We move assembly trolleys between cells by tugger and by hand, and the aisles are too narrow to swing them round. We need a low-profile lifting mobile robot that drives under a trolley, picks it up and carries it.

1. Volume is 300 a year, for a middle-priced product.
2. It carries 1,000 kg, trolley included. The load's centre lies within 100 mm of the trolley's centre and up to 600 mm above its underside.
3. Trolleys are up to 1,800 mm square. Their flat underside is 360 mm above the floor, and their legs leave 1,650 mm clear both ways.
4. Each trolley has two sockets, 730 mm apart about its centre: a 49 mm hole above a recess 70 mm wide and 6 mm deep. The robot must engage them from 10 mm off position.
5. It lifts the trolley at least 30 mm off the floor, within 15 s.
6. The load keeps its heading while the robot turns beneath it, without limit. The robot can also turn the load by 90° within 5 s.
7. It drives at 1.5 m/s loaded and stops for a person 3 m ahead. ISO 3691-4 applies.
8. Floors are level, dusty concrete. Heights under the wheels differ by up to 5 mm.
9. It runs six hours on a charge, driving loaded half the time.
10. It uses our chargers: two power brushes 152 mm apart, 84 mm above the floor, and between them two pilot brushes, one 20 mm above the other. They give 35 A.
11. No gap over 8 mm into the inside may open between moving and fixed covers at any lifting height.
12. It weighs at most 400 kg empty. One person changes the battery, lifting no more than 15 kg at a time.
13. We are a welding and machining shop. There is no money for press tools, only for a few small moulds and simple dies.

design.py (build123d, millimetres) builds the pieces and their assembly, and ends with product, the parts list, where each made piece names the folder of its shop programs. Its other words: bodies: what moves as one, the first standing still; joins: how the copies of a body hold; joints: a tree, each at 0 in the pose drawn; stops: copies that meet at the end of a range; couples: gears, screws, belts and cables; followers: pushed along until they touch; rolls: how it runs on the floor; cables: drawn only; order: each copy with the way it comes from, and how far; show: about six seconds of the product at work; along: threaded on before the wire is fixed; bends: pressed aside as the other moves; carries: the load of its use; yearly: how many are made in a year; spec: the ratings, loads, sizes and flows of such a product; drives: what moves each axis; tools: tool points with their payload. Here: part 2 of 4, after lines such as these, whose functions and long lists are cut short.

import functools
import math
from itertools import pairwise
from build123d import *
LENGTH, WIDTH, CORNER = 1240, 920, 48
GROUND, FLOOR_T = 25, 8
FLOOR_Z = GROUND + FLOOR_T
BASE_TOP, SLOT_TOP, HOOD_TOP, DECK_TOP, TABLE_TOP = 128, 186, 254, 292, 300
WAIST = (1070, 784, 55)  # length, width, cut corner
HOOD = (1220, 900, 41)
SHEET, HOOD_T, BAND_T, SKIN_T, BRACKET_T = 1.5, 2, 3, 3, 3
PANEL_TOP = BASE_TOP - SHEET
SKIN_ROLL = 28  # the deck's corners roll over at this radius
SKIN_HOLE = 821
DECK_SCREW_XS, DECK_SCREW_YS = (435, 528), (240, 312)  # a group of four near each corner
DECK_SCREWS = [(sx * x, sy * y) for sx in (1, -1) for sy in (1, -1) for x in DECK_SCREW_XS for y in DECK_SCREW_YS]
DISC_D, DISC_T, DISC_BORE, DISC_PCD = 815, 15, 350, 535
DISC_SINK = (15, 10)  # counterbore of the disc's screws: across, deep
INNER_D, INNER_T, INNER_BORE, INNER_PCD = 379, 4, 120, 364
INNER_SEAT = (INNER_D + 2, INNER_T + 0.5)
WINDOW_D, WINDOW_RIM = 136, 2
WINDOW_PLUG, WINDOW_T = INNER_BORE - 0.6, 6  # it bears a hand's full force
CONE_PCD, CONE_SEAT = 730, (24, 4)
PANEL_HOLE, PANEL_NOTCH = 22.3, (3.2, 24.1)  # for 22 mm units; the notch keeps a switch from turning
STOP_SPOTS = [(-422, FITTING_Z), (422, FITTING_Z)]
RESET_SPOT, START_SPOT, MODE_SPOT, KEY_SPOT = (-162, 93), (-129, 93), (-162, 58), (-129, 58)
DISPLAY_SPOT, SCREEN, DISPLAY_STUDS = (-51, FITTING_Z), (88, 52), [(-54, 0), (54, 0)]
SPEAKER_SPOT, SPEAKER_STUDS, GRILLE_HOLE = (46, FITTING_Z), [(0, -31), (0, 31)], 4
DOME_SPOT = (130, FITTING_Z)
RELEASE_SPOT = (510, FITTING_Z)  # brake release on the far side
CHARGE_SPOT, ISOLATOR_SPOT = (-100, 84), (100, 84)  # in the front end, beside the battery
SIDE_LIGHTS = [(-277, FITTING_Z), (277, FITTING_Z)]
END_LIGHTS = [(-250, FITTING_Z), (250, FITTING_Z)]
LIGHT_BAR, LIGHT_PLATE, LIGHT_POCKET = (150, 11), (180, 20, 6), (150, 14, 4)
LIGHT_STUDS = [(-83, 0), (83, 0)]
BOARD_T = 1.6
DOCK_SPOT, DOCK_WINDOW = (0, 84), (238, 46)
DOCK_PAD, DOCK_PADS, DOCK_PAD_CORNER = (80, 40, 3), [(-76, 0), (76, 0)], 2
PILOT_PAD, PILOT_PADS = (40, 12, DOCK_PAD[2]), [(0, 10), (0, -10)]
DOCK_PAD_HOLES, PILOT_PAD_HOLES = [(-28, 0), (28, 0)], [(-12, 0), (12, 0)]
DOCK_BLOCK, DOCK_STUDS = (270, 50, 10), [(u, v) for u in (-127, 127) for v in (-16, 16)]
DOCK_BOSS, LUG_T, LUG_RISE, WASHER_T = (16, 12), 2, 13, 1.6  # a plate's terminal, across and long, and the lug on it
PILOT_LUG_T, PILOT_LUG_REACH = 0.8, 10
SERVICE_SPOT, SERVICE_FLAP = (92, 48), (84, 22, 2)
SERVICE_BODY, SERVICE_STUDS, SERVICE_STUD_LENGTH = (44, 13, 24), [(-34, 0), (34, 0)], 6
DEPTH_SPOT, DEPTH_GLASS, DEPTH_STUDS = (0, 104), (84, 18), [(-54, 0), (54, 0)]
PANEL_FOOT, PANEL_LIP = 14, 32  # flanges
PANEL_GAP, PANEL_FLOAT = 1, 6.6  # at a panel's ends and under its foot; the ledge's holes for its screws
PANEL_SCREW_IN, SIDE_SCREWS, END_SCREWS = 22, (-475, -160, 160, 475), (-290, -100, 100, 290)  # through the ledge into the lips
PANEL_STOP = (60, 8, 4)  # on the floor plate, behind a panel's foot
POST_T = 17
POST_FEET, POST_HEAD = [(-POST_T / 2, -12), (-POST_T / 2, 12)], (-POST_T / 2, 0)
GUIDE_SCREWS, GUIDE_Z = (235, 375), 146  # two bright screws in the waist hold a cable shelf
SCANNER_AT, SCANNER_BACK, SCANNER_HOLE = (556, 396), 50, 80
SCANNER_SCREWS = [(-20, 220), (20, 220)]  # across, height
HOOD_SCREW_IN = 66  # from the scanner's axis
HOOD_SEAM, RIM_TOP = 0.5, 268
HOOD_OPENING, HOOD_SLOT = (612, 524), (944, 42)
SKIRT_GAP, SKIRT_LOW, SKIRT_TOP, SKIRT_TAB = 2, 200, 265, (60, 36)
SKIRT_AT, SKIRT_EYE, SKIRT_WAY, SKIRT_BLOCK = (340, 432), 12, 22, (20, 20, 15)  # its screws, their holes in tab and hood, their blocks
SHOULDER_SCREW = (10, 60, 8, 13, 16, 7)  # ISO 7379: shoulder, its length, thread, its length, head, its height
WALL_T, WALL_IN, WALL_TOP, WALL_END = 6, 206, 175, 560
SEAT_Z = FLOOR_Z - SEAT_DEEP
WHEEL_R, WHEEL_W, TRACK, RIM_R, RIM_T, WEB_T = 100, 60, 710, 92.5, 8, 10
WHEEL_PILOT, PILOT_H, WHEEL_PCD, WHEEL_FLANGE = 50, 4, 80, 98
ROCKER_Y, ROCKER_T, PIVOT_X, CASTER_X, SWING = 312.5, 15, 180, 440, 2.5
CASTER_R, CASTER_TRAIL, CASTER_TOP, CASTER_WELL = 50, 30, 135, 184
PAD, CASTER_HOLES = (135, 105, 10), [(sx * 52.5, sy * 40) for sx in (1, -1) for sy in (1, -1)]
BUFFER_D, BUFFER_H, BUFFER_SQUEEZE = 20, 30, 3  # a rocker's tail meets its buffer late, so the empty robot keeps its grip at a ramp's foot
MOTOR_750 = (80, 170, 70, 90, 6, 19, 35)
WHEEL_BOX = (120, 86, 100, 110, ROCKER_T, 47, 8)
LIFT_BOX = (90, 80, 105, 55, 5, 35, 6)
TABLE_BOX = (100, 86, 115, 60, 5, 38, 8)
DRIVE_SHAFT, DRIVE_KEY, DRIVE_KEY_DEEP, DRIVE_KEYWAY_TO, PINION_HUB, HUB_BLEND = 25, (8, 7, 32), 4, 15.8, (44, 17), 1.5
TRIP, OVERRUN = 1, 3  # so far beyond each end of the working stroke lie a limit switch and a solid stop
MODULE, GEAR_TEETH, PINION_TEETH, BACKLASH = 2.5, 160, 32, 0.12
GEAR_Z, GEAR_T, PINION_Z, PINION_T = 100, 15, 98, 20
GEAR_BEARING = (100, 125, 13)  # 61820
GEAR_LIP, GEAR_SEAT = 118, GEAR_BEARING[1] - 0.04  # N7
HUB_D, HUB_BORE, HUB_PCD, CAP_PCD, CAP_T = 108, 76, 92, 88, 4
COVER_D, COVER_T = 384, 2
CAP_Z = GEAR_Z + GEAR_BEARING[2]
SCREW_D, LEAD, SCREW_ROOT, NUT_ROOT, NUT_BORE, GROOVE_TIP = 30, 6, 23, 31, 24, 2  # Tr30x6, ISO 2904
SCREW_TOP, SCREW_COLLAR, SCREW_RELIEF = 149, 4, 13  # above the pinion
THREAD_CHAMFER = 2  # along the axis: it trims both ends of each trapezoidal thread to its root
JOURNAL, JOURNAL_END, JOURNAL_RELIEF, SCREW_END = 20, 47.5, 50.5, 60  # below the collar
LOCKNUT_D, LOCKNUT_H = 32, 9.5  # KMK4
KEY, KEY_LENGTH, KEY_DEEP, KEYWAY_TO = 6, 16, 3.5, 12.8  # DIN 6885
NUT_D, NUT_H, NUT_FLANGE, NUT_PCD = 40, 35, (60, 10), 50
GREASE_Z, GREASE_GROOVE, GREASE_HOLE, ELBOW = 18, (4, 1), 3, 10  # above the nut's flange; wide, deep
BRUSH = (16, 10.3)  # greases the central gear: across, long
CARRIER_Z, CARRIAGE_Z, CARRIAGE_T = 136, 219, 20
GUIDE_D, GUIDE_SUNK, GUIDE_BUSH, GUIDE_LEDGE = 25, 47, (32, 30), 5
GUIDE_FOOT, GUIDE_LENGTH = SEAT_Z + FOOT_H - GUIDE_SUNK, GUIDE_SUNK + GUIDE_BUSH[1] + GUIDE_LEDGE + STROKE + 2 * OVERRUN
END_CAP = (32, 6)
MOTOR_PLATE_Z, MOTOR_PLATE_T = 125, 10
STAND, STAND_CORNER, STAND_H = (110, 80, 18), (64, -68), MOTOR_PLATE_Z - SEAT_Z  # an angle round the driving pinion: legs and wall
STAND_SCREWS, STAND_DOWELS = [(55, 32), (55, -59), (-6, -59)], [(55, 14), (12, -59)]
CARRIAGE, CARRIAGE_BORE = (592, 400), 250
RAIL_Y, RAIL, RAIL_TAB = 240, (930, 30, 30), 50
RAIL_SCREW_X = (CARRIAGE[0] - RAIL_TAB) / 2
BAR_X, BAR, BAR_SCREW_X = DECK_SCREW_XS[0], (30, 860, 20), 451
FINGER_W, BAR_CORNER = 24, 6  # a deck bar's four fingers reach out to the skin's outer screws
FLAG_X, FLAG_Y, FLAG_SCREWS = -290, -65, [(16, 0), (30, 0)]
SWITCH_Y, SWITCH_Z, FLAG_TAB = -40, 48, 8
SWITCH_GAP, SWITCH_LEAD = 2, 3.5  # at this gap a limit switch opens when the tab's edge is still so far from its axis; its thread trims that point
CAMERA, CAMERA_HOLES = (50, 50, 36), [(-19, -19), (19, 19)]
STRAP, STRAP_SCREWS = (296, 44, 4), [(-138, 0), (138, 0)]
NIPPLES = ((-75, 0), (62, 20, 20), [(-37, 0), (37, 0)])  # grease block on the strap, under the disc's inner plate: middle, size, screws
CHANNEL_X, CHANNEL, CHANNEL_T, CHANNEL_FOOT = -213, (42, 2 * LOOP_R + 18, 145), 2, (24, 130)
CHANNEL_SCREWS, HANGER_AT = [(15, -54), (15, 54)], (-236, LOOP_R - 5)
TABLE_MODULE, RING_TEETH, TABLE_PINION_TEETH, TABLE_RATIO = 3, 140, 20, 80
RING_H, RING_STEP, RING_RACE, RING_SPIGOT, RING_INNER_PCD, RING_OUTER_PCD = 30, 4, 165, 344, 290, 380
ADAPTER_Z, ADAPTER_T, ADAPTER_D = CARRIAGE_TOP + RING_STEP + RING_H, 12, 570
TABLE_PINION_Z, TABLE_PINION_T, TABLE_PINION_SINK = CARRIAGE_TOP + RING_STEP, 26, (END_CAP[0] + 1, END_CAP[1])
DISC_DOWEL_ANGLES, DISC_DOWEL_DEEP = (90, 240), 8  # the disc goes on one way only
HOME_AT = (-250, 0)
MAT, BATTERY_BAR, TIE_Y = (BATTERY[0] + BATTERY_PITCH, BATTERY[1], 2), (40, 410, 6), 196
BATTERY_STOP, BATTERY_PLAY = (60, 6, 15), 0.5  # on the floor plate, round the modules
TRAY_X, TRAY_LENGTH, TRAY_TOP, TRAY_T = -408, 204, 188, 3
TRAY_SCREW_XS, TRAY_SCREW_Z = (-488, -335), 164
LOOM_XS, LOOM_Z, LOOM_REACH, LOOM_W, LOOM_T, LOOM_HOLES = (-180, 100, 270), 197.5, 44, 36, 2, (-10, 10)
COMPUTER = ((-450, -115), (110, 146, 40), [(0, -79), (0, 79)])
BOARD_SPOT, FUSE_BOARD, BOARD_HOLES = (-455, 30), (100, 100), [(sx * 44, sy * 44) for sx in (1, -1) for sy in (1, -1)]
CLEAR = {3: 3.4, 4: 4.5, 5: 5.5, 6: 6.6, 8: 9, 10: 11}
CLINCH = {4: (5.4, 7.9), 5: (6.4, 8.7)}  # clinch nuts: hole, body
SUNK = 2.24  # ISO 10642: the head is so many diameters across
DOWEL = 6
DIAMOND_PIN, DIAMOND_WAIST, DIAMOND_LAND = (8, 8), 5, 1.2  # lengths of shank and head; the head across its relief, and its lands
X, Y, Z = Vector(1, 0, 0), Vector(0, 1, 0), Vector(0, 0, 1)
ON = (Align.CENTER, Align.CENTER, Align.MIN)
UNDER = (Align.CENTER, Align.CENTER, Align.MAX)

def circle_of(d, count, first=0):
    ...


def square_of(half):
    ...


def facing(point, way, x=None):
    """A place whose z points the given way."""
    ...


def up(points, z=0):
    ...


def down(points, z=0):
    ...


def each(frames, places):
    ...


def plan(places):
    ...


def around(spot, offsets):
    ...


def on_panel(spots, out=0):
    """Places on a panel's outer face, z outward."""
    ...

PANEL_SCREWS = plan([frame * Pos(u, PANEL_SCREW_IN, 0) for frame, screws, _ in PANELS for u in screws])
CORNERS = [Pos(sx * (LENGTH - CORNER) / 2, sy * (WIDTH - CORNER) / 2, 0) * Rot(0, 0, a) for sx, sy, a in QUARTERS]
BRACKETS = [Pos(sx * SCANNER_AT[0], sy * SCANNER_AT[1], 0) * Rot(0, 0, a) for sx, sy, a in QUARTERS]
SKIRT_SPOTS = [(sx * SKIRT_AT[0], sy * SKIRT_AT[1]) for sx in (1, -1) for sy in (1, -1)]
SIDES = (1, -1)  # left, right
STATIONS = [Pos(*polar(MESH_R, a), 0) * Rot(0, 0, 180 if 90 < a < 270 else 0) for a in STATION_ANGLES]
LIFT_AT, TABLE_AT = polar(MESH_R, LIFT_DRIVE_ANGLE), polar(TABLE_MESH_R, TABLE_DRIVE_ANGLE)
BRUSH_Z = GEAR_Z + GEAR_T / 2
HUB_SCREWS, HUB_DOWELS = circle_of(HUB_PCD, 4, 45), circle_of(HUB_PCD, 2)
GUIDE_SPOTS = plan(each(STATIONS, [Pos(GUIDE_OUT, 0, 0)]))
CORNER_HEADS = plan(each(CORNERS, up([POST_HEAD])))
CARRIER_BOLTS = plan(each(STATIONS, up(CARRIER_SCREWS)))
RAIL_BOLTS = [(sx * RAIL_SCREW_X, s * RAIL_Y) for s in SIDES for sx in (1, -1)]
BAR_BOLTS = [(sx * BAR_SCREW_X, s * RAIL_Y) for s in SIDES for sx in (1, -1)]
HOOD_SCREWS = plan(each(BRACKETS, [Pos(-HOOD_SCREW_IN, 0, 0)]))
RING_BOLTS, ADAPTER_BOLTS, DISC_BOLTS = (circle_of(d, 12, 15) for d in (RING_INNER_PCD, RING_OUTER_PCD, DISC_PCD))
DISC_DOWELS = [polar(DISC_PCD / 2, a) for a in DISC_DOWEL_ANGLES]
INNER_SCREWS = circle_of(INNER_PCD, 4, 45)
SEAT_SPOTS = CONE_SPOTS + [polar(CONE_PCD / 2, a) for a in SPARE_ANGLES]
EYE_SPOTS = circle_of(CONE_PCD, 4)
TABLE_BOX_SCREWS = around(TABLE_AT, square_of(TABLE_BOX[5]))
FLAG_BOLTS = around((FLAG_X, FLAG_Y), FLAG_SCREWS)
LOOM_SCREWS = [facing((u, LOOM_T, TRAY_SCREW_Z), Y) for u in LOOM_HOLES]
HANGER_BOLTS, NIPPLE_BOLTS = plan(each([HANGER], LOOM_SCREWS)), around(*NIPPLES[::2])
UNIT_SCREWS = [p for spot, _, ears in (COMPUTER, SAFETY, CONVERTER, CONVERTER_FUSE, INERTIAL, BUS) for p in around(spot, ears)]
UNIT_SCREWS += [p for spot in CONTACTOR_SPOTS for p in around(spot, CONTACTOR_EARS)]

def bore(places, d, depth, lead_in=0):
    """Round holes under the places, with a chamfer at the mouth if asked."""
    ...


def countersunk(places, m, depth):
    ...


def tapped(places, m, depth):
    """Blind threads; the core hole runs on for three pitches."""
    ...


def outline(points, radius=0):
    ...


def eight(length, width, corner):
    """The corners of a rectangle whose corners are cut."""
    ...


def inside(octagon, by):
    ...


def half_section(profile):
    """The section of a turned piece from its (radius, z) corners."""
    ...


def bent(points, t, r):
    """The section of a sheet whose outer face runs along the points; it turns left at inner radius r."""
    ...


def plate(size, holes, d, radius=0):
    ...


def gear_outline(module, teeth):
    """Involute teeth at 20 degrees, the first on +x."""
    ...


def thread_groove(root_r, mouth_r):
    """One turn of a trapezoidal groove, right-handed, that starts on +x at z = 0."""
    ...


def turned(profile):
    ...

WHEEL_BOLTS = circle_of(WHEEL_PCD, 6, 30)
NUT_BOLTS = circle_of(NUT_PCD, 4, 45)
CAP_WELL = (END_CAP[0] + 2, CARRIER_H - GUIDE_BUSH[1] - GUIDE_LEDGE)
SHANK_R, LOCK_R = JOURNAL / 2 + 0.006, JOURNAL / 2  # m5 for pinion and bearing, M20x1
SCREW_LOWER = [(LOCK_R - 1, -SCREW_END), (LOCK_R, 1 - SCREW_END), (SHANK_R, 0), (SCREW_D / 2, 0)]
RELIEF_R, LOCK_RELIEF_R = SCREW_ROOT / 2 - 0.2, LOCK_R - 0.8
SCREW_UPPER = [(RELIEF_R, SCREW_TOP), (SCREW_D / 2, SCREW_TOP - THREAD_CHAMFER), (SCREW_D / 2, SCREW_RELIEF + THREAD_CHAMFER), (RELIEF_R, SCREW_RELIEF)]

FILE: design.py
def make_lift_screw():
    """Tr30x6, right-handed: its lead angle of 4 degrees holds the load without power. The locknut clamps bearing, spacer and pinion to its collar."""
    groove = thread_groove(SCREW_ROOT / 2, SCREW_D / 2 + 0.5)
    lock_relief = [(LOCK_R, -JOURNAL_RELIEF), (LOCK_RELIEF_R, -JOURNAL_RELIEF), (LOCK_RELIEF_R, -JOURNAL_END), (SHANK_R, -JOURNAL_END)]
    with BuildPart() as thread:
        revolve(half_section([(0, SCREW_COLLAR), (RELIEF_R, SCREW_COLLAR), *SCREW_UPPER[::-1], (0, SCREW_TOP)]), Axis.Z)
        for z in range(LEAD, SCREW_TOP + LEAD, LEAD):
            add(Pos(0, 0, z) * groove, mode=Mode.SUBTRACT)
    with BuildPart() as part:
        revolve(half_section([(0, -SCREW_END), *SCREW_LOWER[:2], *lock_relief, *SCREW_LOWER[2:], (SCREW_D / 2, SCREW_COLLAR), (0, SCREW_COLLAR)]), Axis.Z)
        with BuildSketch(Plane.YZ.offset(JOURNAL / 2 - KEY_DEEP)):
            with Locations((0, -PINION_T / 2)):
                SlotOverall(KEY_LENGTH, KEY, rotation=90)
        extrude(amount=KEY, mode=Mode.SUBTRACT)
        add(thread.part)
    return part.part


NUT_R = NUT_D / 2 - 0.015
NUT_OUTSIDE = [(NUT_R - 1, NUT_H), (NUT_R, NUT_H - 1), (NUT_R, 0), (NUT_FLANGE[0] / 2, 0), (NUT_FLANGE[0] / 2, -NUT_FLANGE[1])]
NUT_MOUTH = NUT_ROOT / 2 + 0.2
NUT_INSIDE = [(NUT_MOUTH, NUT_H), (NUT_BORE / 2, NUT_H - THREAD_CHAMFER), (NUT_BORE / 2, THREAD_CHAMFER - NUT_FLANGE[1]), (NUT_MOUTH, -NUT_FLANGE[1])]
NUT_PHASE = (PINION_Z + PINION_T - CARRIER_Z + LEAD // 2) % LEAD  # its groove lies on the screw's ridge
GREASE_RING = (NUT_R - GREASE_GROOVE[1], GREASE_Z - GREASE_GROOVE[0] / 2, GREASE_Z + GREASE_GROOVE[0] / 2)  # radius, from, to
GREASE_WAY = facing((-NUT_R, 0, GREASE_Z), -X)


def make_lift_nut():
    """Lithium grease, grade 2, runs round the spigot's groove and through one hole into the thread."""
    groove, (r, low, high) = thread_groove(NUT_ROOT / 2, NUT_BORE / 2 - 0.5), GREASE_RING
    channel = [(NUT_R, low), (r, low), (r, high), (NUT_R, high)]
    with BuildPart() as part:
        revolve(half_section([*NUT_INSIDE, *NUT_OUTSIDE[:1:-1], *channel, *NUT_OUTSIDE[1::-1]]), Axis.Z)
        for z in range(NUT_PHASE - 3 * LEAD, NUT_H + LEAD, LEAD):
            add(Pos(0, 0, z) * groove, mode=Mode.SUBTRACT)
        bore(up(NUT_BOLTS), CLEAR[5], NUT_FLANGE[1])
        bore([GREASE_WAY], GREASE_HOLE, NUT_R - NUT_BORE / 2 + 1)
    return part.part


def keyed_bore(d, key, to, low, high):
    bore(up([(0, 0)], high), d, high - low)
    with Locations((0, 0, low)):
        Box(to, key, high - low, align=(Align.MIN, Align.CENTER, Align.MIN), mode=Mode.SUBTRACT)


def make_lift_pinion():
    with BuildPart() as part:
        extrude(gear_outline(MODULE, PINION_TEETH), amount=PINION_T, dir=Z)
        keyed_bore(JOURNAL, KEY, KEYWAY_TO, 0, PINION_T)
    return part.part


def hub_pinion(module, teeth, width, recess=None):
    """On a reducer's shaft: the hub under the teeth makes room for a long key, whose flank bears 80 MPa at 72 Nm."""
    with BuildPart() as part:
        extrude(gear_outline(module, teeth), amount=width, dir=Z)
        Cylinder(PINION_HUB[0] / 2, PINION_HUB[1], align=UNDER)
        Cone(PINION_HUB[0] / 2, PINION_HUB[0] / 2 + HUB_BLEND, HUB_BLEND, align=UNDER)
        keyed_bore(DRIVE_SHAFT, DRIVE_KEY[0], DRIVE_KEYWAY_TO, -PINION_HUB[1], width)
        if recess:
            bore(up([(0, 0)], width), *recess)
    return part.part


def make_drive_pinion():
    return hub_pinion(MODULE, PINION_TEETH, PINION_T)


def gear_web():
    """The six windows between the central gear's spokes."""
    with BuildSketch() as sketch:
        Circle(180)
        Circle(80, mode=Mode.SUBTRACT)
        for angle in (0, 60, 120):
            Rectangle(400, 22, rotation=angle, mode=Mode.SUBTRACT)
        fillet(sketch.vertices(), 12)
    return sketch.sketch


GEAR_HOLES = circle_of(200, 6)  # they hold it for milling and hobbing


def make_central_gear():
    with BuildPart() as part:
        extrude(gear_outline(MODULE, GEAR_TEETH), amount=GEAR_T, dir=Z)
        extrude(gear_web(), amount=GEAR_T, dir=Z, mode=Mode.SUBTRACT)
        bore(down([(0, 0)]), GEAR_LIP, GEAR_T)
        bore(down(GEAR_HOLES), CLEAR[6], GEAR_T)
        bore(down([(0, 0)]), GEAR_SEAT, GEAR_BEARING[2], 0.5)
    return part.part


HUB_TOP = CAP_Z - SEAT_Z - 0.2  # the cap squeezes the bearing's inner ring
HUB_OUTSIDE = [(GEAR_BEARING[0] / 2 - 0.5, HUB_TOP), (GEAR_BEARING[0] / 2, HUB_TOP - 0.5), (GEAR_BEARING[0] / 2, GEAR_Z - SEAT_Z), (HUB_D / 2, GEAR_Z - SEAT_Z), (HUB_D / 2, 0)]
CAP_BOLTS = circle_of(CAP_PCD, 4)


def make_gear_hub():
    with BuildPart() as part:
        revolve(half_section([(HUB_BORE / 2, HUB_TOP), (HUB_BORE / 2, 0), *HUB_OUTSIDE[::-1]]), Axis.Z)
        tapped(down(HUB_SCREWS), 6, 15)
        bore(down(HUB_DOWELS), DOWEL, 10)
        tapped(up(CAP_BOLTS, HUB_TOP), 5, 14)
    return part.part


def make_hub_cap():
    with BuildPart() as part:
        with BuildSketch():
            Circle(HUB_D / 2)
            Circle(17, mode=Mode.SUBTRACT)
        extrude(amount=CAP_T)
        bore(down(CAP_BOLTS), CLEAR[5], CAP_T)
        bore(down(CAMERA_HOLES), 4, CAP_T)
    return part.part


def make_gear_cover():
    """The floor camera's lead is tied down on it, clear of the central gear's spokes."""
    with BuildPart() as part:
        with BuildSketch():
            Circle(COVER_D / 2)
            Circle(37, mode=Mode.SUBTRACT)
        extrude(amount=COVER_T)
        bore(down(CAP_BOLTS), CLEAR[5], COVER_T)
    return part.part


GUIDE_R = GUIDE_D / 2 - 0.005  # h6


def make_guide_post():
    with BuildPart() as part:
        Cylinder(GUIDE_R, GUIDE_LENGTH, align=ON)
        chamfer(part.edges().filter_by(GeomType.CIRCLE), 0.5)
        tapped([*down([(0, 0)]), *up([(0, 0)], GUIDE_LENGTH)], 8, 22)
    return part.part


def make_guide_bush():
    """Bought: self-lubricating, pressed into its carrier."""
    r, seat, length = GUIDE_D / 2 + 0.05, GUIDE_BUSH[0] / 2 + 0.02, GUIDE_BUSH[1]
    return turned([(r, length), (r, 0.6), (r + 0.6, 0), (seat, 0), (seat, length - 1), (seat - 0.5, length)])


def make_end_cap():
    with BuildPart() as part:
        Cylinder(END_CAP[0] / 2, END_CAP[1], align=ON)
        chamfer(part.edges().filter_by(GeomType.CIRCLE).sort_by(Axis.Z)[-1], 0.5)
        countersunk(up([(0, 0)], END_CAP[1]), 8, END_CAP[1])
    return part.part


def make_motor_plate():
    with BuildPart() as part:
        extrude(outline([(-20, -71), (67, -71), (67, 47), (-47, 47), (-47, -47)], 8), amount=MOTOR_PLATE_T)
        bore(down([(0, 0)]), LIFT_BOX[3], MOTOR_PLATE_T)
        countersunk(down(square_of(LIFT_BOX[5])), 6, MOTOR_PLATE_T)
        bore(down(STAND_SCREWS), CLEAR[8], MOTOR_PLATE_T)
        bore(down(STAND_DOWELS), DOWEL, MOTOR_PLATE_T)
    return part.part


def make_drive_stand():
    """Dowelled to the floor plate and to the motor plate, it fixes the driving mesh's centre distance."""
    with BuildPart() as part:
        with BuildSketch():
            with Locations(STAND_CORNER):
                Rectangle(STAND[2], STAND[0], align=(Align.MAX, Align.MIN))
                Rectangle(STAND[1], STAND[2], align=(Align.MAX, Align.MIN))
        extrude(amount=STAND_H)
        bore(down(STAND_SCREWS), CLEAR[8], STAND_H)
        bore(down(STAND_DOWELS) + up(STAND_DOWELS, STAND_H), DOWEL, 10)
    return part.part


def make_loop_channel():
    """Its web, at x = 0, faces the gears and holds their grease brush; the loop's fixed leg is tied through the holes in one flange."""
    (deep, wide, high), (reach, foot), t = CHANNEL, CHANNEL_FOOT, CHANNEL_T
    with BuildPart() as part:
        extrude(Pos(0, 0, 3 * t) * bent([(-deep, -wide / 2), (0, -wide / 2), (0, wide / 2), (-deep, wide / 2)], t, t), amount=high - 3 * t, dir=Z)
        extrude(Plane.XZ * bent([(-t, 4 * t), (-t, 0), (reach, 0)], t, t), amount=foot / 2, both=True)
        bore(down(CHANNEL_SCREWS), CLEAR[5], t)
        bore([facing((x, -wide / 2, high - 6), -Y) for x in (-15, 6 - deep)], 5, t)
        bore([facing((0, 0, BRUSH_Z - SEAT_Z), X)], CLEAR[6], t)
    return part.part


def make_carriage():
    with BuildPart() as part:
        with BuildSketch() as sketch:
            Rectangle(*CARRIAGE)
            with Locations((-RAIL_SCREW_X, 0), (RAIL_SCREW_X, 0)):
                Rectangle(RAIL_TAB, 2 * RAIL_Y + RAIL[1])
            fillet(sketch.vertices(), 10)
            with Locations(*plan(STATIONS), *GUIDE_SPOTS):
                Circle(CAP_WELL[0] / 2, mode=Mode.SUBTRACT)
        extrude(amount=CARRIAGE_T)
        bore(up([(0, 0)], CARRIAGE_T), CARRIAGE_BORE, CARRIAGE_T, 0.5)
        bore(down([TABLE_AT]), TABLE_BOX[3], CARRIAGE_T)
        countersunk(up(TABLE_BOX_SCREWS, CARRIAGE_T), TABLE_BOX[6], CARRIAGE_T)
        bore(down(CARRIER_BOLTS), CLEAR[8], CARRIAGE_T)
        for m, spots in ((10, RING_BOLTS), (8, RAIL_BOLTS), (5, STRAP_SCREWS + FLAG_BOLTS + HANGER_BOLTS), (12, [HOME_AT])):
            bore(down(spots), m, CARRIAGE_T)
    return part.part


def make_flag():
    """Hangs from the carriage. Its tab stays between the two limit switches, and an edge opens one only when the lift overruns."""
    drop = CARRIAGE_Z - SWITCH_Z - SWITCH_LEAD - TRIP
    with BuildPart() as part:
        extrude(Plane.XZ * bent([(38, 0), (0, 0), (0, -drop)], BRACKET_T, BRACKET_T), amount=10, both=True)
        with Locations((0, 0, -drop)):
            Box(BRACKET_T, SWITCH_Y - FLAG_Y + 10, FLAG_TAB, align=Align.MIN)
        bore(up(FLAG_SCREWS), CLEAR[5], BRACKET_T)
    return part.part


def make_camera_strap():
    with BuildPart() as part:
        with BuildSketch():
            RectangleRounded(*STRAP[:2], 8)
            RectangleRounded(70, CAMERA[1] + 2, 4)
        extrude(amount=STRAP[2])
        bore(down(STRAP_SCREWS), CLEAR[5], STRAP[2])
        bore(down(CAMERA_HOLES + NIPPLE_BOLTS), 4, STRAP[2])
    return part.part


# ================================================================ table
def make_table_pinion():
    return hub_pinion(TABLE_MODULE, TABLE_PINION_TEETH, TABLE_PINION_T, TABLE_PINION_SINK)


def make_adapter():
    with BuildPart() as part:
        Cylinder(ADAPTER_D / 2, ADAPTER_T, align=ON)
        bore(down([(0, 0)]), RING_SPIGOT, ADAPTER_T)
        bore(down([HOME_AT]), 18, ADAPTER_T)  # the home switch finds this hole
        countersunk(up(ADAPTER_BOLTS, ADAPTER_T), 10, ADAPTER_T)
        bore(down(DISC_BOLTS), 8, ADAPTER_T)
        bore(down(DISC_DOWELS), DOWEL, ADAPTER_T)
    return part.part


def make_disc():
    with BuildPart() as part:
        Cylinder(DISC_D / 2, DISC_T, align=ON)
        chamfer(part.edges().filter_by(GeomType.CIRCLE).sort_by(Axis.Z)[-1], 1)
        bore(down([(0, 0)]), DISC_BORE, DISC_T)
        bore(up([(0, 0)], DISC_T), *INNER_SEAT)
        bore(up(DISC_BOLTS, DISC_T), *DISC_SINK)
        bore(up(SEAT_SPOTS, DISC_T), *CONE_SEAT)
        bore(down(DISC_BOLTS), CLEAR[8], DISC_T)
        bore(down(SEAT_SPOTS + EYE_SPOTS), 8, DISC_T)
        bore(down(INNER_SCREWS), 4, DISC_T)
        bore(down(DISC_DOWELS), DOWEL, DISC_DOWEL_DEEP)
    return part.part


def make_inner_plate():
    with BuildPart() as part:
        Cylinder(INNER_D / 2, INNER_T, align=ON)
        bore(down([(0, 0)]), INNER_BORE, INNER_T)
        bore(up([(0, 0)], INNER_T), WINDOW_D + 0.6, WINDOW_RIM)
        countersunk(up(INNER_SCREWS, INNER_T), 4, INNER_T)
    return part.part


def make_window():
    with BuildPart() as part:
        Cylinder(WINDOW_PLUG / 2, WINDOW_T, align=ON)
        with Locations((0, 0, WINDOW_T)):
            Cylinder(WINDOW_D / 2, WINDOW_RIM, align=UNDER)
    return part.part


CONE_H, CONE_SINK, SPIGOT_R = 20, (14, 10), CONE_SEAT[0] / 2 - 0.02
CONE_UPPER = [(11, CONE_H), (24, 5), (27, 5), (28, 4), (28, 0)]  # the flange clears the recess's rim while the trolley is still off its place
CONE_LOWER = [(SPIGOT_R - 0.5, -3.5), (SPIGOT_R, -3), (SPIGOT_R, 0)]


def make_cone():
    """Enters a stepped socket under the trolley: a 49 hole, which centres on the flank, above a recess of 70 x 6 that clears the flange."""
    with BuildPart() as part:
        revolve(half_section([(0, -3.5), *CONE_LOWER, *CONE_UPPER[::-1], (0, CONE_H)]), Axis.Z)
        bore(up([(0, 0)], CONE_H), *CONE_SINK)
        Hole(CLEAR[8] / 2)
    return part.part


# ================================================================ deck
ROLL_REACH = SKIN_ROLL * math.sqrt(2)  # how far a rolled corner reaches along each side
BAND_H = DECK_TOP - SKIN_T - SLOT_TOP


def rolled_corner():
    """A corner of the skin in its own frame, x outward: it narrows as it rolls over, then hangs straight."""
    half = CORNER / math.sqrt(2)
    crown = Edge.make_three_point_arc((-SKIN_ROLL, -100, 0), (SKIN_ROLL * (math.sqrt(0.5) - 1), -100, SKIN_ROLL * (math.sqrt(0.5) - 1)), (0, -100, -SKIN_ROLL))
    sides = Solid.extrude(Face(Wire.make_polygon([(5, 5 - half, 5), (5, half - 5, 5), (-40, half + 40, 5), (-40, -half - 40, 5)])), (0, 0, -50))
    face = Face.extrude(crown, (0, 200, 0)).intersect(sides).faces()[0]
    with BuildPart() as part:
        thicken(face, SKIN_T * (1 if face.normal_at().Z < 0 else -1))
        with Locations((0, 0, -SKIN_ROLL)):
            Box(SKIN_T, 2 * half, DECK_TOP - SLOT_TOP - SKIN_ROLL, align=(Align.MAX, Align.CENTER, Align.MAX))
    return part.part


def make_deck_skin():
    corner = rolled_corner()
    with BuildPart() as part:
        extrude(outline(eight(LENGTH, WIDTH, CORNER + ROLL_REACH)), amount=-SKIN_T)
        bore(up([(0, 0)]), SKIN_HOLE, SKIN_T)
        countersunk(up(DECK_SCREWS), 4, SKIN_T)
        add([frame * corner for frame in CORNERS])
    return part.part


def deck_band(span):
    """Its upper corners follow the underside of the skin's rolled corners."""
    a, b = ROLL_REACH - SKIN_T / math.sqrt(2), SKIN_ROLL - SKIN_T
    flat = span / 2 - CORNER - ROLL_REACH
    with BuildPart() as part:
        with BuildSketch():
            Rectangle(2 * flat, BAND_H, align=(Align.CENTER, Align.MIN))
            Rectangle(2 * (flat + a), BAND_H - b, align=(Align.CENTER, Align.MIN))
            with Locations((-flat, BAND_H - b), (flat, BAND_H - b)):
                Ellipse(a, b)
        extrude(amount=BAND_T)
    return part.part


def make_side_band():
    return deck_band(LENGTH)


def make_end_band():
    return deck_band(WIDTH)


SKIRT = inside((LENGTH, WIDTH, CORNER), BAND_T + SKIRT_GAP)


def make_drop_skirt():
    """Half of a ring that lengthens the deck's bands. Its tabs rest on the hood's rim until the shoulder screws take them up, 54 into the stroke.
    At full stroke it reaches 25 into the bands and 22 over the rim, all round: no slot opens, and only its own weight comes down on what is under it."""
    (wide, reach), side, top = SKIRT_TAB, SKIRT[1] / 2, RIM_TOP + SHEET
    tab = [(side, SKIRT_TOP), (side, top), (side - reach, top)]
    with BuildPart() as part:
        extrude(Pos(0, 0, SKIRT_LOW) * bent(front_half(SKIRT, 0), SHEET, SHEET), amount=SKIRT_TOP - SKIRT_LOW, dir=Z)
        for corners in (tab, [(-y, z) for y, z in tab[::-1]]):
            extrude(Plane.YZ.offset(SKIRT_AT[0]) * bent(corners, SHEET, SHEET), amount=wide / 2, both=True)
        bore(up(SKIRT_SPOTS[:2], top), SKIRT_EYE, SHEET)
    return part.part


def make_skirt_block():
    return plate(SKIRT_BLOCK, [(0, 0)], SHOULDER_SCREW[2])


RAIL_HOLES = {8: [(-RAIL_SCREW_X, 0), (RAIL_SCREW_X, 0)], 6: [(-BAR_SCREW_X, 0), (BAR_SCREW_X, 0)]}
BAR_HOLES = {6: [(x - BAR_X, y) for x, y in BAR_BOLTS if x > 0], 4: [(x - BAR_X, y) for x, y in DECK_SCREWS if x > 0]}


def make_deck_rail():
    """Bears 100 kg on a corner of the deck at 80 MPa, and a rated load that misses the disc at 130."""
    with BuildPart() as part:
        Box(*RAIL, align=ON)
        bore(down(RAIL_HOLES[8]), CLEAR[8], RAIL[2])
        tapped(up(RAIL_HOLES[6], RAIL[2]), 6, 18)
    return part.part


def make_deck_bar():
    """Lies across both rails; with its fingers it takes the eight screws of two corners of the skin."""
    with BuildPart() as part:
        with BuildSketch() as sketch:
            Rectangle(*BAR[:2])
            with Locations(*((0, s * y) for s in SIDES for y in DECK_SCREW_YS)):
                Rectangle(DECK_SCREW_XS[1] - BAR_X + FINGER_W / 2, FINGER_W, align=(Align.MIN, Align.CENTER))
            fillet(sketch.vertices(), BAR_CORNER)
        extrude(amount=BAR[2])
        countersunk(up(BAR_HOLES[6], BAR[2]), 6, BAR[2])
        tapped(up(BAR_HOLES[4], BAR[2]), 4, 12)
    return part.part


# ================================================================ base, waist and hood
def panel(span, screws, lights, fittings=(), studs=()):
    """A channel whose web stands at y = 0, with its light slots, 22 mm holes and holes for M3 clinch studs. It slides in under the ledge with a gap all round, and its screws draw it up."""
    low = FLOOR_Z + PANEL_GAP
    section = bent([(PANEL_LIP, PANEL_TOP), (0, PANEL_TOP), (0, low), (PANEL_FOOT, low)], SHEET, SHEET)
    with BuildPart() as part:
        extrude(Plane.YZ * section, amount=span / 2 - CORNER - PANEL_GAP, both=True)
        with BuildSketch(Plane.XZ):
            with Locations(*lights):
                SlotOverall(LIGHT_BAR[0] + 0.5, LIGHT_BAR[1] + 0.5)
        extrude(amount=-SHEET, mode=Mode.SUBTRACT)
        bore(up([(u, PANEL_SCREW_IN) for u in screws], PANEL_TOP), CLINCH[5][0], SHEET)
        bore(on_panel([p for spot in lights for p in around(spot, LIGHT_STUDS)] + list(studs)), 3, SHEET)
        if fittings:
            bore(on_panel(fittings), PANEL_HOLE, SHEET)
            with Locations(*on_panel(fittings)):
                Box(PANEL_NOTCH[0], PANEL_NOTCH[1] - PANEL_HOLE / 2, SHEET, align=(Align.CENTER, Align.MIN, Align.MAX), mode=Mode.SUBTRACT)
    return part.part


def panel_window(spot, size):
    with Locations(*on_panel([spot])):
        Box(size[0] + 0.6, size[1] + 0.6, SHEET, align=UNDER, mode=Mode.SUBTRACT)


NEAR_FITTINGS = [*STOP_SPOTS, DOME_SPOT, RESET_SPOT, START_SPOT, MODE_SPOT, KEY_SPOT]
FAR_FITTINGS = [*STOP_SPOTS, DOME_SPOT, RELEASE_SPOT]
FRONT_FITTINGS = [CHARGE_SPOT, ISOLATOR_SPOT]
NEAR_STUDS = around(DISPLAY_SPOT, DISPLAY_STUDS) + around(SPEAKER_SPOT, SPEAKER_STUDS)
FRONT_STUDS, BACK_STUDS = around(DEPTH_SPOT, DEPTH_STUDS), around(DOCK_SPOT, DOCK_STUDS)
SERVICE_HOLES = around(SERVICE_SPOT, SERVICE_STUDS)
GRILLE = around(SPEAKER_SPOT, [(0, 0), *circle_of(13, 6), *circle_of(26, 12), *circle_of(39, 18)])


def make_control_panel():
    plain = panel(LENGTH, SIDE_SCREWS, SIDE_LIGHTS, NEAR_FITTINGS, NEAR_STUDS)
    with BuildPart() as part:
        add(plain)
        panel_window(DISPLAY_SPOT, SCREEN)
        bore(on_panel(GRILLE), GRILLE_HOLE, SHEET)
    return part.part


def make_side_panel():
    return panel(LENGTH, SIDE_SCREWS, SIDE_LIGHTS, FAR_FITTINGS)


def make_service_panel():
    plain = panel(WIDTH, END_SCREWS, END_LIGHTS, FRONT_FITTINGS, FRONT_STUDS)
    with BuildPart() as part:
        add(plain)
        panel_window(DEPTH_SPOT, DEPTH_GLASS)
    return part.part


def make_dock_panel():
    """Its window keeps 3 clear of the charging plates all round."""
    plain = panel(WIDTH, END_SCREWS, END_LIGHTS, studs=BACK_STUDS)
    with BuildPart() as part:
        add(plain)
        panel_window(DOCK_SPOT, DOCK_WINDOW)
        panel_window(SERVICE_SPOT, SERVICE_BODY)
        bore(on_panel(SERVICE_HOLES), CLEAR[3], SHEET)
    return part.part


POST_HALF, POST_H = CORNER / math.sqrt(2), PANEL_TOP - FLOOR_Z
POST_SECTION = [(0, -POST_HALF), (0, POST_HALF), (-POST_T, POST_HALF - POST_T), (-POST_T, POST_T - POST_HALF)]


def make_corner_post():
    with BuildPart() as part:
        extrude(outline(POST_SECTION), amount=POST_H)
        tapped([*down(POST_FEET), *up([POST_HEAD], POST_H)], 5, 14)
    return part.part


def make_ledge():
    with BuildPart() as part:
        with BuildSketch():
            Polygon(*eight(LENGTH, WIDTH, CORNER), align=None)
            Polygon(*eight(*inside(WAIST, SHEET)), align=None, mode=Mode.SUBTRACT)
        extrude(amount=SHEET)
        bore(down(CORNER_HEADS), CLEAR[5], SHEET)
        bore(down(PANEL_SCREWS), PANEL_FLOAT, SHEET)
    return part.part


def make_liner():
    """Half of the waist's wall."""
    corners = eight(*WAIST)
    with BuildPart() as part:
        extrude(bent([(-WAIST[0] / 2, -0.2), *corners[5:], corners[0], (WAIST[0] / 2, -0.2)], SHEET, SHEET), amount=SLOT_TOP - BASE_TOP)
        bore([facing((x, -WAIST[1] / 2, GUIDE_Z - BASE_TOP), -Y) for x in GUIDE_SCREWS], CLEAR[5], SHEET)
    return part.part


def make_soffit():
    """The slot's ceiling; a straight driver reaches the ledge's screws past its corners and through its holes."""
    with BuildPart() as part:
        with BuildSketch():
            Polygon(*eight(*HOOD[:2], HOOD[2] + 15), align=None)
            Polygon(*eight(*inside(WAIST, SHEET)[:2], WAIST[2] + 30), align=None, mode=Mode.SUBTRACT)
            with Locations(*plan(BRACKETS[:2])):
                Circle(SCANNER_HOLE / 2, mode=Mode.SUBTRACT)
            with Locations(*PANEL_SCREWS):
                Circle(5, mode=Mode.SUBTRACT)
        extrude(amount=SHEET)
    return part.part


def make_hood_bracket():
    """About a scanner's axis, x outward: it carries the hood, and in two corners a scanner."""
    low, high, tip = SLOT_TOP + SHEET, HOOD_TOP - HOOD_T, -SCANNER_BACK - 25
    with BuildPart() as part:
        extrude(Plane.XZ * bent([(tip, low), (-SCANNER_BACK, low), (-SCANNER_BACK, high), (tip, high)], BRACKET_T, BRACKET_T), amount=32, both=True)
        bore(up([(-HOOD_SCREW_IN, 0)], high), CLINCH[5][0], BRACKET_T)
        bore([facing((-SCANNER_BACK, y, z), X) for y, z in SCANNER_SCREWS], CLEAR[5], BRACKET_T)
    return part.part

def make_cable_shelf():
    """Its web lies inside the liner at y = 0."""
    middle, half = sum(GUIDE_SCREWS) / 2, (GUIDE_SCREWS[1] - GUIDE_SCREWS[0]) / 2 + 10
    with BuildPart() as part:
        extrude(Plane.YZ.offset(middle) * bent([(0, GUIDE_Z + 12), (0, GUIDE_Z - 14), (18, GUIDE_Z - 14)], SHEET, SHEET), amount=half, both=True)
        bore([facing((x, 0, GUIDE_Z), -Y) for x in GUIDE_SCREWS], CLINCH[5][0], SHEET)
        bore(down([(middle + u, 12) for u in (-50, 0, 50)], GUIDE_Z - 14), 5, SHEET)  # cable ties
    return part.part


def front_half(octagon, seam=HOOD_SEAM):
    corners, side = eight(*octagon), octagon[1] / 2
    return [(seam / 2, -side), corners[7], *corners[:3], (seam / 2, side)]


def make_hood():
    """Half of the cover over battery and electrics, welded into its rim. It slides off lengthwise, under the disc."""
    length, width, corner = inside(HOOD, HOOD_T)
    with BuildPart() as part:
        with BuildSketch() as sketch:
            Polygon(*front_half((length, width, corner)), align=None)
            fillet([v for v in sketch.vertices() if v.X > HOOD_SEAM], 2 * HOOD_T)
            RectangleRounded(*HOOD_OPENING, 10, mode=Mode.SUBTRACT)
            with Locations((0, RAIL_Y), (0, -RAIL_Y)):
                RectangleRounded(*HOOD_SLOT, 6, mode=Mode.SUBTRACT)
        extrude(amount=-HOOD_T)
        bore(up([p for p in HOOD_SCREWS if p[0] > 0]), CLEAR[5], HOOD_T)
        bore(up(SKIRT_SPOTS[:2]), SKIRT_WAY, HOOD_T)
    return part.part


def make_hood_rim():
    """Half of the fixed black band that shows when the deck is up."""
    foot = SLOT_TOP + SHEET
    with BuildPart() as part:
        extrude(Pos(0, 0, foot) * bent(front_half(HOOD), HOOD_T, HOOD_T), amount=RIM_TOP - foot, dir=Z)
    return part.part


def make_diffuser():
    with BuildPart() as part:
        with BuildSketch(Plane.XY.offset(-LIGHT_PLATE[2])):
            RectangleRounded(*LIGHT_PLATE[:2], 3)
        extrude(amount=LIGHT_PLATE[2], taper=1)
        with BuildSketch():
            SlotOverall(*LIGHT_BAR)
        extrude(amount=SHEET, taper=1)
        with BuildSketch(Plane.XY.offset(-LIGHT_PLATE[2])):
            SlotOverall(*LIGHT_POCKET[:2])
        extrude(amount=LIGHT_POCKET[2], taper=1, mode=Mode.SUBTRACT)
        with Locations(*LIGHT_STUDS):
            Cone(CLEAR[3] / 2, CLEAR[3] / 2 + 0.1, LIGHT_PLATE[2], align=UNDER, mode=Mode.SUBTRACT)
    return part.part


# ================================================================ charging contacts
DOCK_BOLTS = [p for spot in DOCK_PADS for p in around(spot, DOCK_PAD_HOLES)]
PILOT_BOLTS = [p for spot in PILOT_PADS for p in around(spot, PILOT_PAD_HOLES)]
BOSS_THREAD = 10


def make_dock_block():
    """Insulates the four contacts, and closes the panel's window from behind."""
    plain = plate(DOCK_BLOCK, DOCK_BOLTS + PILOT_BOLTS, CLEAR[4])
    with BuildPart() as part:
        add(plain)
        bore(down(DOCK_STUDS), CLEAR[3], DOCK_BLOCK[2])
        bore(down(DOCK_PADS), DOCK_BOSS[0] + 1, DOCK_BLOCK[2])
    return part.part


def make_dock_contact():
    """Plate and terminal in one piece: the boss reaches through the block, and the cable's lug is screwed onto it, copper on copper. The two small screws only hold the plate."""
    plain = plate(DOCK_PAD, [], 0, DOCK_PAD_CORNER)
    with BuildPart() as part:
        add(plain)
        Cylinder(DOCK_BOSS[0] / 2, DOCK_BOSS[1], align=UNDER)
        tapped(down([(0, 0)], -DOCK_BOSS[1]), 6, BOSS_THREAD)
        countersunk(up(DOCK_PAD_HOLES, DOCK_PAD[2]), 4, DOCK_PAD[2])
    return part.part


def make_pilot_contact():
    """The charger's pilot loop closes through the two; one screw of each carries its lead's lug."""
    with BuildPart() as part:
        Box(*PILOT_PAD, align=ON)
        countersunk(up(PILOT_PAD_HOLES, PILOT_PAD[2]), 4, PILOT_PAD[2])
    return part.part


# ================================================================ electrics
def make_panel_stop():
    return plate(PANEL_STOP, [], 0)


def make_light_board():
    return plate((*LIGHT_PLATE[:2], BOARD_T), LIGHT_STUDS, 3.2)


def make_fuse_board():
    return plate((*FUSE_BOARD, BOARD_T), BOARD_HOLES, 3.2)


def make_battery_mat():
    return plate(MAT, [], 0, 8)


def make_battery_stop():
    with BuildPart() as part:
        Box(*BATTERY_STOP, align=ON)
    return part.part


def make_battery_bar():
    return plate(BATTERY_BAR, [(0, -TIE_Y), (0, TIE_Y)], CLEAR[8], 6)


def make_loom_bracket():
    """Cables are tied down on it: along the side walls, and where their loop hangs from the carriage."""
    with BuildPart() as part:
        extrude(Plane.YZ * bent([(LOOM_REACH, LOOM_Z), (0, LOOM_Z), (0, TRAY_SCREW_Z - 9)], LOOM_T, LOOM_T), amount=LOOM_W / 2, both=True)
        bore(LOOM_SCREWS, CLEAR[5], LOOM_T)
        bore(up([(0, 12), (0, LOOM_REACH - 6)], LOOM_Z), 5, LOOM_T)
    return part.part


TRAY_HALF = WALL_IN + WALL_T + TRAY_T
TRAY_SCREWS = [facing((x, s * TRAY_HALF, TRAY_SCREW_Z), s * Y) for s in SIDES for x in TRAY_SCREW_XS]


def make_tray():
    low = TRAY_SCREW_Z - 9
    with BuildPart() as part:
        section = bent([(TRAY_HALF, low), (TRAY_HALF, TRAY_TOP), (-TRAY_HALF, TRAY_TOP), (-TRAY_HALF, low)], TRAY_T, 4)
        extrude(Plane.YZ.offset(TRAY_X) * section, amount=TRAY_LENGTH / 2, both=True)
        with Locations(*((-CASTER_X, s * TRAY_HALF, TRAY_TOP) for s in SIDES)):  # the beam swings here
            Box(50, 24, 40, align=UNDER, mode=Mode.SUBTRACT)
        bore(TRAY_SCREWS, CLEAR[5], TRAY_T)
        bore(up(UNIT_SCREWS, TRAY_TOP), CLINCH[4][0], TRAY_T)
        bore(up(around(BOARD_SPOT, BOARD_HOLES), TRAY_TOP), 4.2, TRAY_T)  # clinch standoffs M3
    return part.part


# ================================================================ bought: fasteners
HEADS = {"ISO4762": {3: 5.5, 4: 7, 5: 8.5, 6: 10, 8: 13, 10: 16}, "ISO7380": {3: 5.7, 4: 7.6, 5: 9.5, 6: 10.5}}


@functools.cache
def screw(standard, m, length):
    """Its origin is on the face that bears on the work; a countersunk head is flush with it."""
    r, tip = m / 2, min(0.12 * m, 0.6)
    if standard == "ISO10642":
        head, top = [(r, r - SUNK * r), (SUNK * r, 0)], 0
    elif standard == "ISO4762":
        k, top = HEADS[standard][m] / 2, m
        head = [(r, 0), (k, 0), (k, 0.9 * m), (k - 0.09 * m, top)]
    else:
        k, top = HEADS[standard][m] / 2, 0.55 * m
        head = [(r, 0), (k, 0), (k, 0.08 * m), (0.9 * k, 0.22 * m), (0.5 * k, top)]
    with BuildPart() as part:
        revolve(half_section([(0, -length), (r - tip, -length), (r, tip - length), *head, (0, top)]), Axis.Z)
        with BuildSketch(Plane.XY.offset(top)):
            RegularPolygon(m * (0.46 if standard == "ISO4762" else 0.35), 6)
        extrude(amount=-0.42 * m, mode=Mode.SUBTRACT)
    return part.part


@functools.cache
def nut(m, flats, height):
    with BuildPart() as part:
        with BuildSketch():
            RegularPolygon(flats / 2, 6, major_radius=False)
            Circle(m / 2, mode=Mode.SUBTRACT)
        extrude(amount=height)
    return part.part


@functools.cache
def ring(bore_d, outside, z0, z1):
    return turned([(bore_d / 2, z0), (outside / 2, z0), (outside / 2, z1), (bore_d / 2, z1)])


@functools.cache
def pin(d, z0, z1):
    return turned([(0, z0), (d / 2 - 0.3, z0), (d / 2, z0 + 0.3), (d / 2, z1 - 0.3), (d / 2 - 0.3, z1), (0, z1)])


def make_diamond_pin():
    """Its round shank is pressed in. The head bears on two lands, across y only, so the distance from the round dowel, along x, may scatter."""
    r, land, (shank, head) = DOWEL / 2 + 0.01, DOWEL / 2 - 0.005, DIAMOND_PIN  # r6 and g6
    neck = [(r, shank - 1), (r - 0.6, shank - 1), (r - 0.6, shank), (land, shank)]
    with BuildPart() as part:
        revolve(half_section([(0, 0), (r - 0.3, 0), (r, 0.3), *neck, (land, shank + head - 1), (land - 0.5, shank + head), (0, shank + head)]), Axis.Z)
        with BuildSketch(Plane.XY.offset(shank)):
            Circle(DOWEL)
            Polygon((DIAMOND_WAIST / 2, 0), (DIAMOND_LAND / 2, r), (-DIAMOND_LAND / 2, r), (-DIAMOND_WAIST / 2, 0), (-DIAMOND_LAND / 2, -r), (DIAMOND_LAND / 2, -r), align=None, mode=Mode.SUBTRACT)
        extrude(amount=head, mode=Mode.SUBTRACT)
    return part.part


def clinch_nut(m):
    shank, body = (d / 2 for d in CLINCH[m])
    return turned([(m / 2, -0.9), (shank, -0.9), (shank, 0), (body, 0), (body, 2), (m / 2, 2)])


def make_key():
    with BuildPart() as part:
        with BuildSketch(Plane.YZ):
            SlotOverall(KEY_LENGTH, KEY, rotation=90)
        extrude(amount=KEY)
    return part.part


def make_locknut():
    with BuildPart() as part:
        revolve(half_section([(LOCK_R, 0), (13, 0), (LOCKNUT_D / 2, 2), (LOCKNUT_D / 2, LOCKNUT_H), (LOCK_R, LOCKNUT_H)]), Axis.Z)
        with PolarLocations(LOCKNUT_D / 2, 4):
            Box(4, 4, LOCKNUT_H, align=ON, mode=Mode.SUBTRACT)
    return part.part


def make_grease_elbow():
    """Its stud points to -z, and the line leaves along x."""
    with BuildPart() as part:
        Box(ELBOW, ELBOW, ELBOW, align=ON)
        Cylinder(3, 6, align=UNDER)
        with Locations(facing((0, 0, ELBOW / 2), X)):
            Cylinder(4, ELBOW, align=ON)
    return part.part


def make_grease_brush():
    r, length = BRUSH[0] / 2, BRUSH[1]
    return turned([(3, 0), (r - 1, 0), (r - 1, 5), (r, length), (1.5, length), (1.5, 5), (3, 5)])


def make_shoulder_screw():
    """Its origin is on the shoulder's end, and the thread points to -z."""
    d, length, m, threaded, head, high = SHOULDER_SCREW
    with BuildPart() as part:
        revolve(half_section([(0, -threaded), (m / 2 - 0.6, -threaded), (m / 2, 0.6 - threaded), (m / 2, 0), (d / 2, 0), (d / 2, length),
                              (head / 2, length), (head / 2, length + high), (0, length + high)]), Axis.Z)
        with BuildSketch(Plane.XY.offset(length + high)):
            RegularPolygon(2.5, 6, major_radius=False)
        extrude(amount=-4.5, mode=Mode.SUBTRACT)
    return part.part


def make_cable_lug():
    """Angled: the barrel stands off the palm."""
    with BuildPart() as part:
        with BuildSketch():
            SlotCenterPoint((0, LUG_RISE / 2), (0, 0), 12)
            Circle(3.2, mode=Mode.SUBTRACT)
        extrude(amount=LUG_T)
        with Locations((0, LUG_RISE, 0)):
            Cylinder(4, 16, align=ON)
    return part.part


def make_pilot_lug():
    """Angled: the barrel stands off the palm, along x."""
    with BuildPart() as part:
        with BuildSketch():
            SlotCenterPoint((PILOT_LUG_REACH / 2, 0), (0, 0), 8)
            Circle(2.15, mode=Mode.SUBTRACT)
        extrude(amount=PILOT_LUG_T)
        with Locations((PILOT_LUG_REACH, 0, 0)):
            Cylinder(2.2, 10, align=ON)
    return part.part


def make_buffer():
    return turned([(0, -FLOOR_T), (3, -FLOOR_T), (3, 0), (BUFFER_D / 2, 0), (BUFFER_D / 2, BUFFER_H), (0, BUFFER_H)])


# ================================================================ bought: drives
def motor_bolts(motor):
    return circle_of(motor[3], 4, 45)


def motor_key(motor):
    """DIN 6885."""
    return 6 if motor[5] > 17 else 5


def servo(motor):
    """Flange, ribbed stator, brake and encoder cap behind z = 0; the plugs stand on +y."""
    size, length, pilot, circle, m, shaft, _ = motor
    with BuildPart() as part:
        with BuildSketch():
            RectangleRounded(size, size, 4)
        extrude(amount=-8)
        with BuildSketch():
            Rectangle(size, size)
            with Locations(*motor_bolts(motor)):  # a key reaches the flange's screws
                Rectangle(3 * m, 3 * m, mode=Mode.SUBTRACT)
            with PolarLocations(size / 2, 4):
                with Locations((0, -size / 8), (0, size / 8)):
                    Rectangle(3, 4, mode=Mode.SUBTRACT)
        extrude(amount=30 - length)
        Cylinder(size / 2 - 4, length, align=UNDER)
        Cylinder(pilot / 2, 3, align=ON)
        with Locations((0, size / 2, 50 - length), (0, size / 2 - 2, 16 - length)):
            Box(22, 28, 22)
        bore(up(motor_bolts(motor)), CLEAR[m], 8)
        bore(up([(0, 0)], 3), shaft + 0.1, length - 20)
        bore(up([(0, 0)], -20), size / 2 + 0.6, length / 2 + 0.2)
    return part.part


def servo_rotor(motor):
    size, length, _, _, _, shaft, out = motor
    r, core = shaft / 2, size / 4
    with BuildPart() as part:
        revolve(half_section([(0, 24 - length), (r, 24 - length), (r, -20.1 - length / 2), (core, -20.1 - length / 2), (core, -20.1), (r, -20.1), (r, out), (0, out)]), Axis.Z)
        with Locations((r - 0.5, 0, out - 12)):  # its key
            Box(motor_key(motor), motor_key(motor), 20)
    return part.part


def stub(box):
    """The diameter of a reducer's output shaft inside its case."""
    return round(box[0] / 3)


def reducer(box, motor):
    """Its mounting face is z = 0 and the motor lies toward -x."""
    size, depth, reach, spigot, high, pitch, m = box
    face = facing((-reach, 0, -depth / 2), -X)
    with BuildPart() as part:
        with BuildSketch():
            RectangleRounded(size, size, 6)
        extrude(amount=-depth)
        Cylinder(spigot / 2 - (0.04 if spigot > 100 else 0.01), high, align=ON)
        with Locations(face):
            Box(motor[0], motor[0], 18, align=UNDER)
        Box(reach - 18, 0.7 * size, depth, align=(Align.MAX, Align.CENTER, Align.MAX))  # the hypoid stage
        bore([face], motor[2], 4)
        bore([face], motor[5] + 11.1, reach)
        bore(each([face], up(motor_bolts(motor))), motor[4], 14)
        bore(up(square_of(pitch)), m, 2.5 * m)
        bore(up([(0, 0)], high), stub(box) + 0.1, depth + high - 8)
        bore(up([(0, 0)], -5.9), stub(box) + 8.4, 6.2)
    return part.part


def reducer_input(box, motor):
    """The keyed hub and first pinion, in the motor's frame."""
    r, end = motor[5] / 2, box[2] - stub(box) / 2 - 0.5
    with BuildPart() as part:
        revolve(half_section([(r, 5), (r + 5.5, 5), (r + 5.5, end), (0, end), (0, motor[6]), (r, motor[6])]), Axis.Z)
        Box(r + motor_key(motor) / 2 - 0.2, motor_key(motor), motor[6], align=(Align.MIN, Align.CENTER, Align.MIN), mode=Mode.SUBTRACT)
    return part.part


def output_shaft(box, outer):
    r = stub(box) / 2
    return [(0, 8.1 - box[1]), (r, 8.1 - box[1]), (r, -12), (r + 4, -12), (r + 4, -6), (r, -6), (r, box[4] + 0.5), *outer, (0, outer[-1][1])]


FLANGE_OUT = (TRACK - WHEEL_W + ROCKER_T) / 2 - ROCKER_Y


def make_wheel_reducer():
    case = reducer(WHEEL_BOX, MOTOR_750)
    with BuildPart() as part:
        add(case)
        bore(up([(0, 0)], ROCKER_T), WHEEL_FLANGE + 0.2, ROCKER_T + 2.2)
    return part.part


def make_wheel_flange():
    pilot, end = WHEEL_PILOT / 2 - 0.01, FLANGE_OUT + PILOT_H
    with BuildPart() as part:
        revolve(half_section(output_shaft(WHEEL_BOX, [(pilot, ROCKER_T + 0.5), (pilot, end)])), Axis.Z)
        with Locations((0, 0, FLANGE_OUT)):
            Cylinder(WHEEL_FLANGE / 2, FLANGE_OUT + 2, align=UNDER)
        bore(up(WHEEL_BOLTS, FLANGE_OUT), 10, 20)
    return part.part


def keyed_output(box, shoulder, end):
    r = DRIVE_SHAFT / 2
    with BuildPart() as part:
        revolve(half_section(output_shaft(box, [(stub(box) / 2, shoulder), (r - 0.005, shoulder), (r - 0.005, end)])), Axis.Z)
        with BuildSketch(Plane.YZ.offset(r - DRIVE_KEY_DEEP)):
            with Locations((0, (shoulder + end) / 2)):
                SlotOverall(DRIVE_KEY[2], DRIVE_KEY[0], rotation=90)
        extrude(amount=DRIVE_KEY[1])
        bore(up([(0, 0)], end), 8, 22)
    return part.part


# Shoulder and end of each output shaft, from its reducer's face; an end cap clamps the pinion to the shoulder.
LIFT_SHAFT = [MOTOR_PLATE_Z + MOTOR_PLATE_T - z for z in (PINION_Z + PINION_T, PINION_Z - PINION_HUB[1] + 0.5)]
TABLE_SHAFT = [TABLE_PINION_Z + z - CARRIAGE_Z for z in (-PINION_HUB[1], TABLE_PINION_T - TABLE_PINION_SINK[1] - 0.5)]


def make_ring_inner():
    r, spigot = RING_RACE - 0.1, CARRIAGE_BORE / 2 - 0.09
    with BuildPart() as part:
        revolve(half_section([(spigot - 6, -3), (spigot, -3), (spigot, 0), (r, 0), (r, 12), (r + 5, 17), (r, 22), (r, RING_H), (spigot - 6, RING_H)]), Axis.Z)
        bore(up(RING_BOLTS, RING_H), CLEAR[10], RING_H)
        bore(up(RING_BOLTS, RING_H), 18, 11)
    return part.part


def make_ring_outer():
    top = RING_STEP + RING_H
    with BuildPart() as part:
        extrude(Pos(0, 0, RING_STEP) * gear_outline(TABLE_MODULE, RING_TEETH), amount=RING_H, dir=Z)
        with Locations((0, 0, top)):
            Cylinder(RING_SPIGOT / 2 - 0.1, 3, align=ON)
        revolve(half_section([(0, 0), (RING_RACE, 0), (RING_RACE, 12), (RING_RACE + 5, 17), (RING_RACE, 22), (RING_RACE, top + 3), (0, top + 3)]), Axis.Z, mode=Mode.SUBTRACT)
        bore(up(ADAPTER_BOLTS, top), 10, 24)
    return part.part


def make_caster_plate():
    plain = plate((*PAD[:2], 6), CASTER_HOLES, CLEAR[10], 15)
    with BuildPart() as part:
        add(Pos(0, 0, -6) * plain)
        revolve(half_section([(0, -6), (38, -6), (38, -14), (12, -14), (12, -20), (16, -20), (16, -24), (0, -24)]), Axis.Z)
    return part.part


def make_caster_fork():
    axle = (-CASTER_TRAIL, CASTER_R - CASTER_TOP)
    with BuildPart() as part:
        with BuildSketch(Plane.XZ):
            Polygon((-28, -24), (axle[0] - 15, axle[1] + 6), (axle[0] - 8, axle[1] - 14), (axle[0] + 12, axle[1] - 12), (28, -36), (28, -24), align=None)
        extrude(amount=30, both=True)
        with Locations((0, 0, -32)):
            Box(200, 49, 100, align=UNDER, mode=Mode.SUBTRACT)
        with Locations((0, 0, -14.05)):
            Cylinder(40, 16, align=UNDER)
        revolve(half_section([(0, -14), (12.05, -14), (12.05, -19.95), (16.2, -19.95), (16.2, -24.2), (0, -24.2)]), Axis.Z, mode=Mode.SUBTRACT)
        with Locations(facing((axle[0], 0, axle[1]), Y)):
            Cylinder(8, 64)
    return part.part


def make_caster_wheels():
    half = [(8.04, 24.4), (20, 24.4), (22, 20), (36, 20), (38, 24), (CASTER_R - 2, 24), (CASTER_R, 22), (CASTER_R, 4), (CASTER_R - 2, 2), (20, 2)]
    return turned(half + [(r, -z) for r, z in half[::-1]])


def eared(size, ears, m=4, plugs=()):
    """A case on a 3 mm foot with two screw holes."""
    span = [max(size[k], 2 * abs(ears[1][k]) + 2.5 * m) if ears[1][k] else size[k] for k in (0, 1)]
    with BuildPart() as part:
        Box(*size, align=ON)
        Box(*span, 3, align=ON)
        for middle, plug in plugs:
            with Locations(middle):
                Box(*plug)
        bore(down(ears), CLEAR[m], 3)
    return part.part


def make_computer():
    size = COMPUTER[1]
    plain = eared(size, COMPUTER[2], plugs=[((s * size[0] / 2, 0, 14), (4, size[1] - 16, 16)) for s in SIDES])
    with BuildPart() as part:
        add(plain)
        with Locations((0, 0, size[2])):
            with GridLocations(10, 0, 10, 1):
                Box(5, size[1], 16, mode=Mode.SUBTRACT)
    return part.part


def make_grease_block():
    plain = eared(*NIPPLES[1:])
    nipple = turned([(0, 0), (3.5, 0), (3.5, 4), (2.2, 6), (3.2, 8), (2, 10), (0, 10)])
    with BuildPart() as part:
        add(plain)
        add([Pos(x, 0, NIPPLES[1][2]) * nipple for x in (-24, -12, 0, 12, 24)])
    return part.part
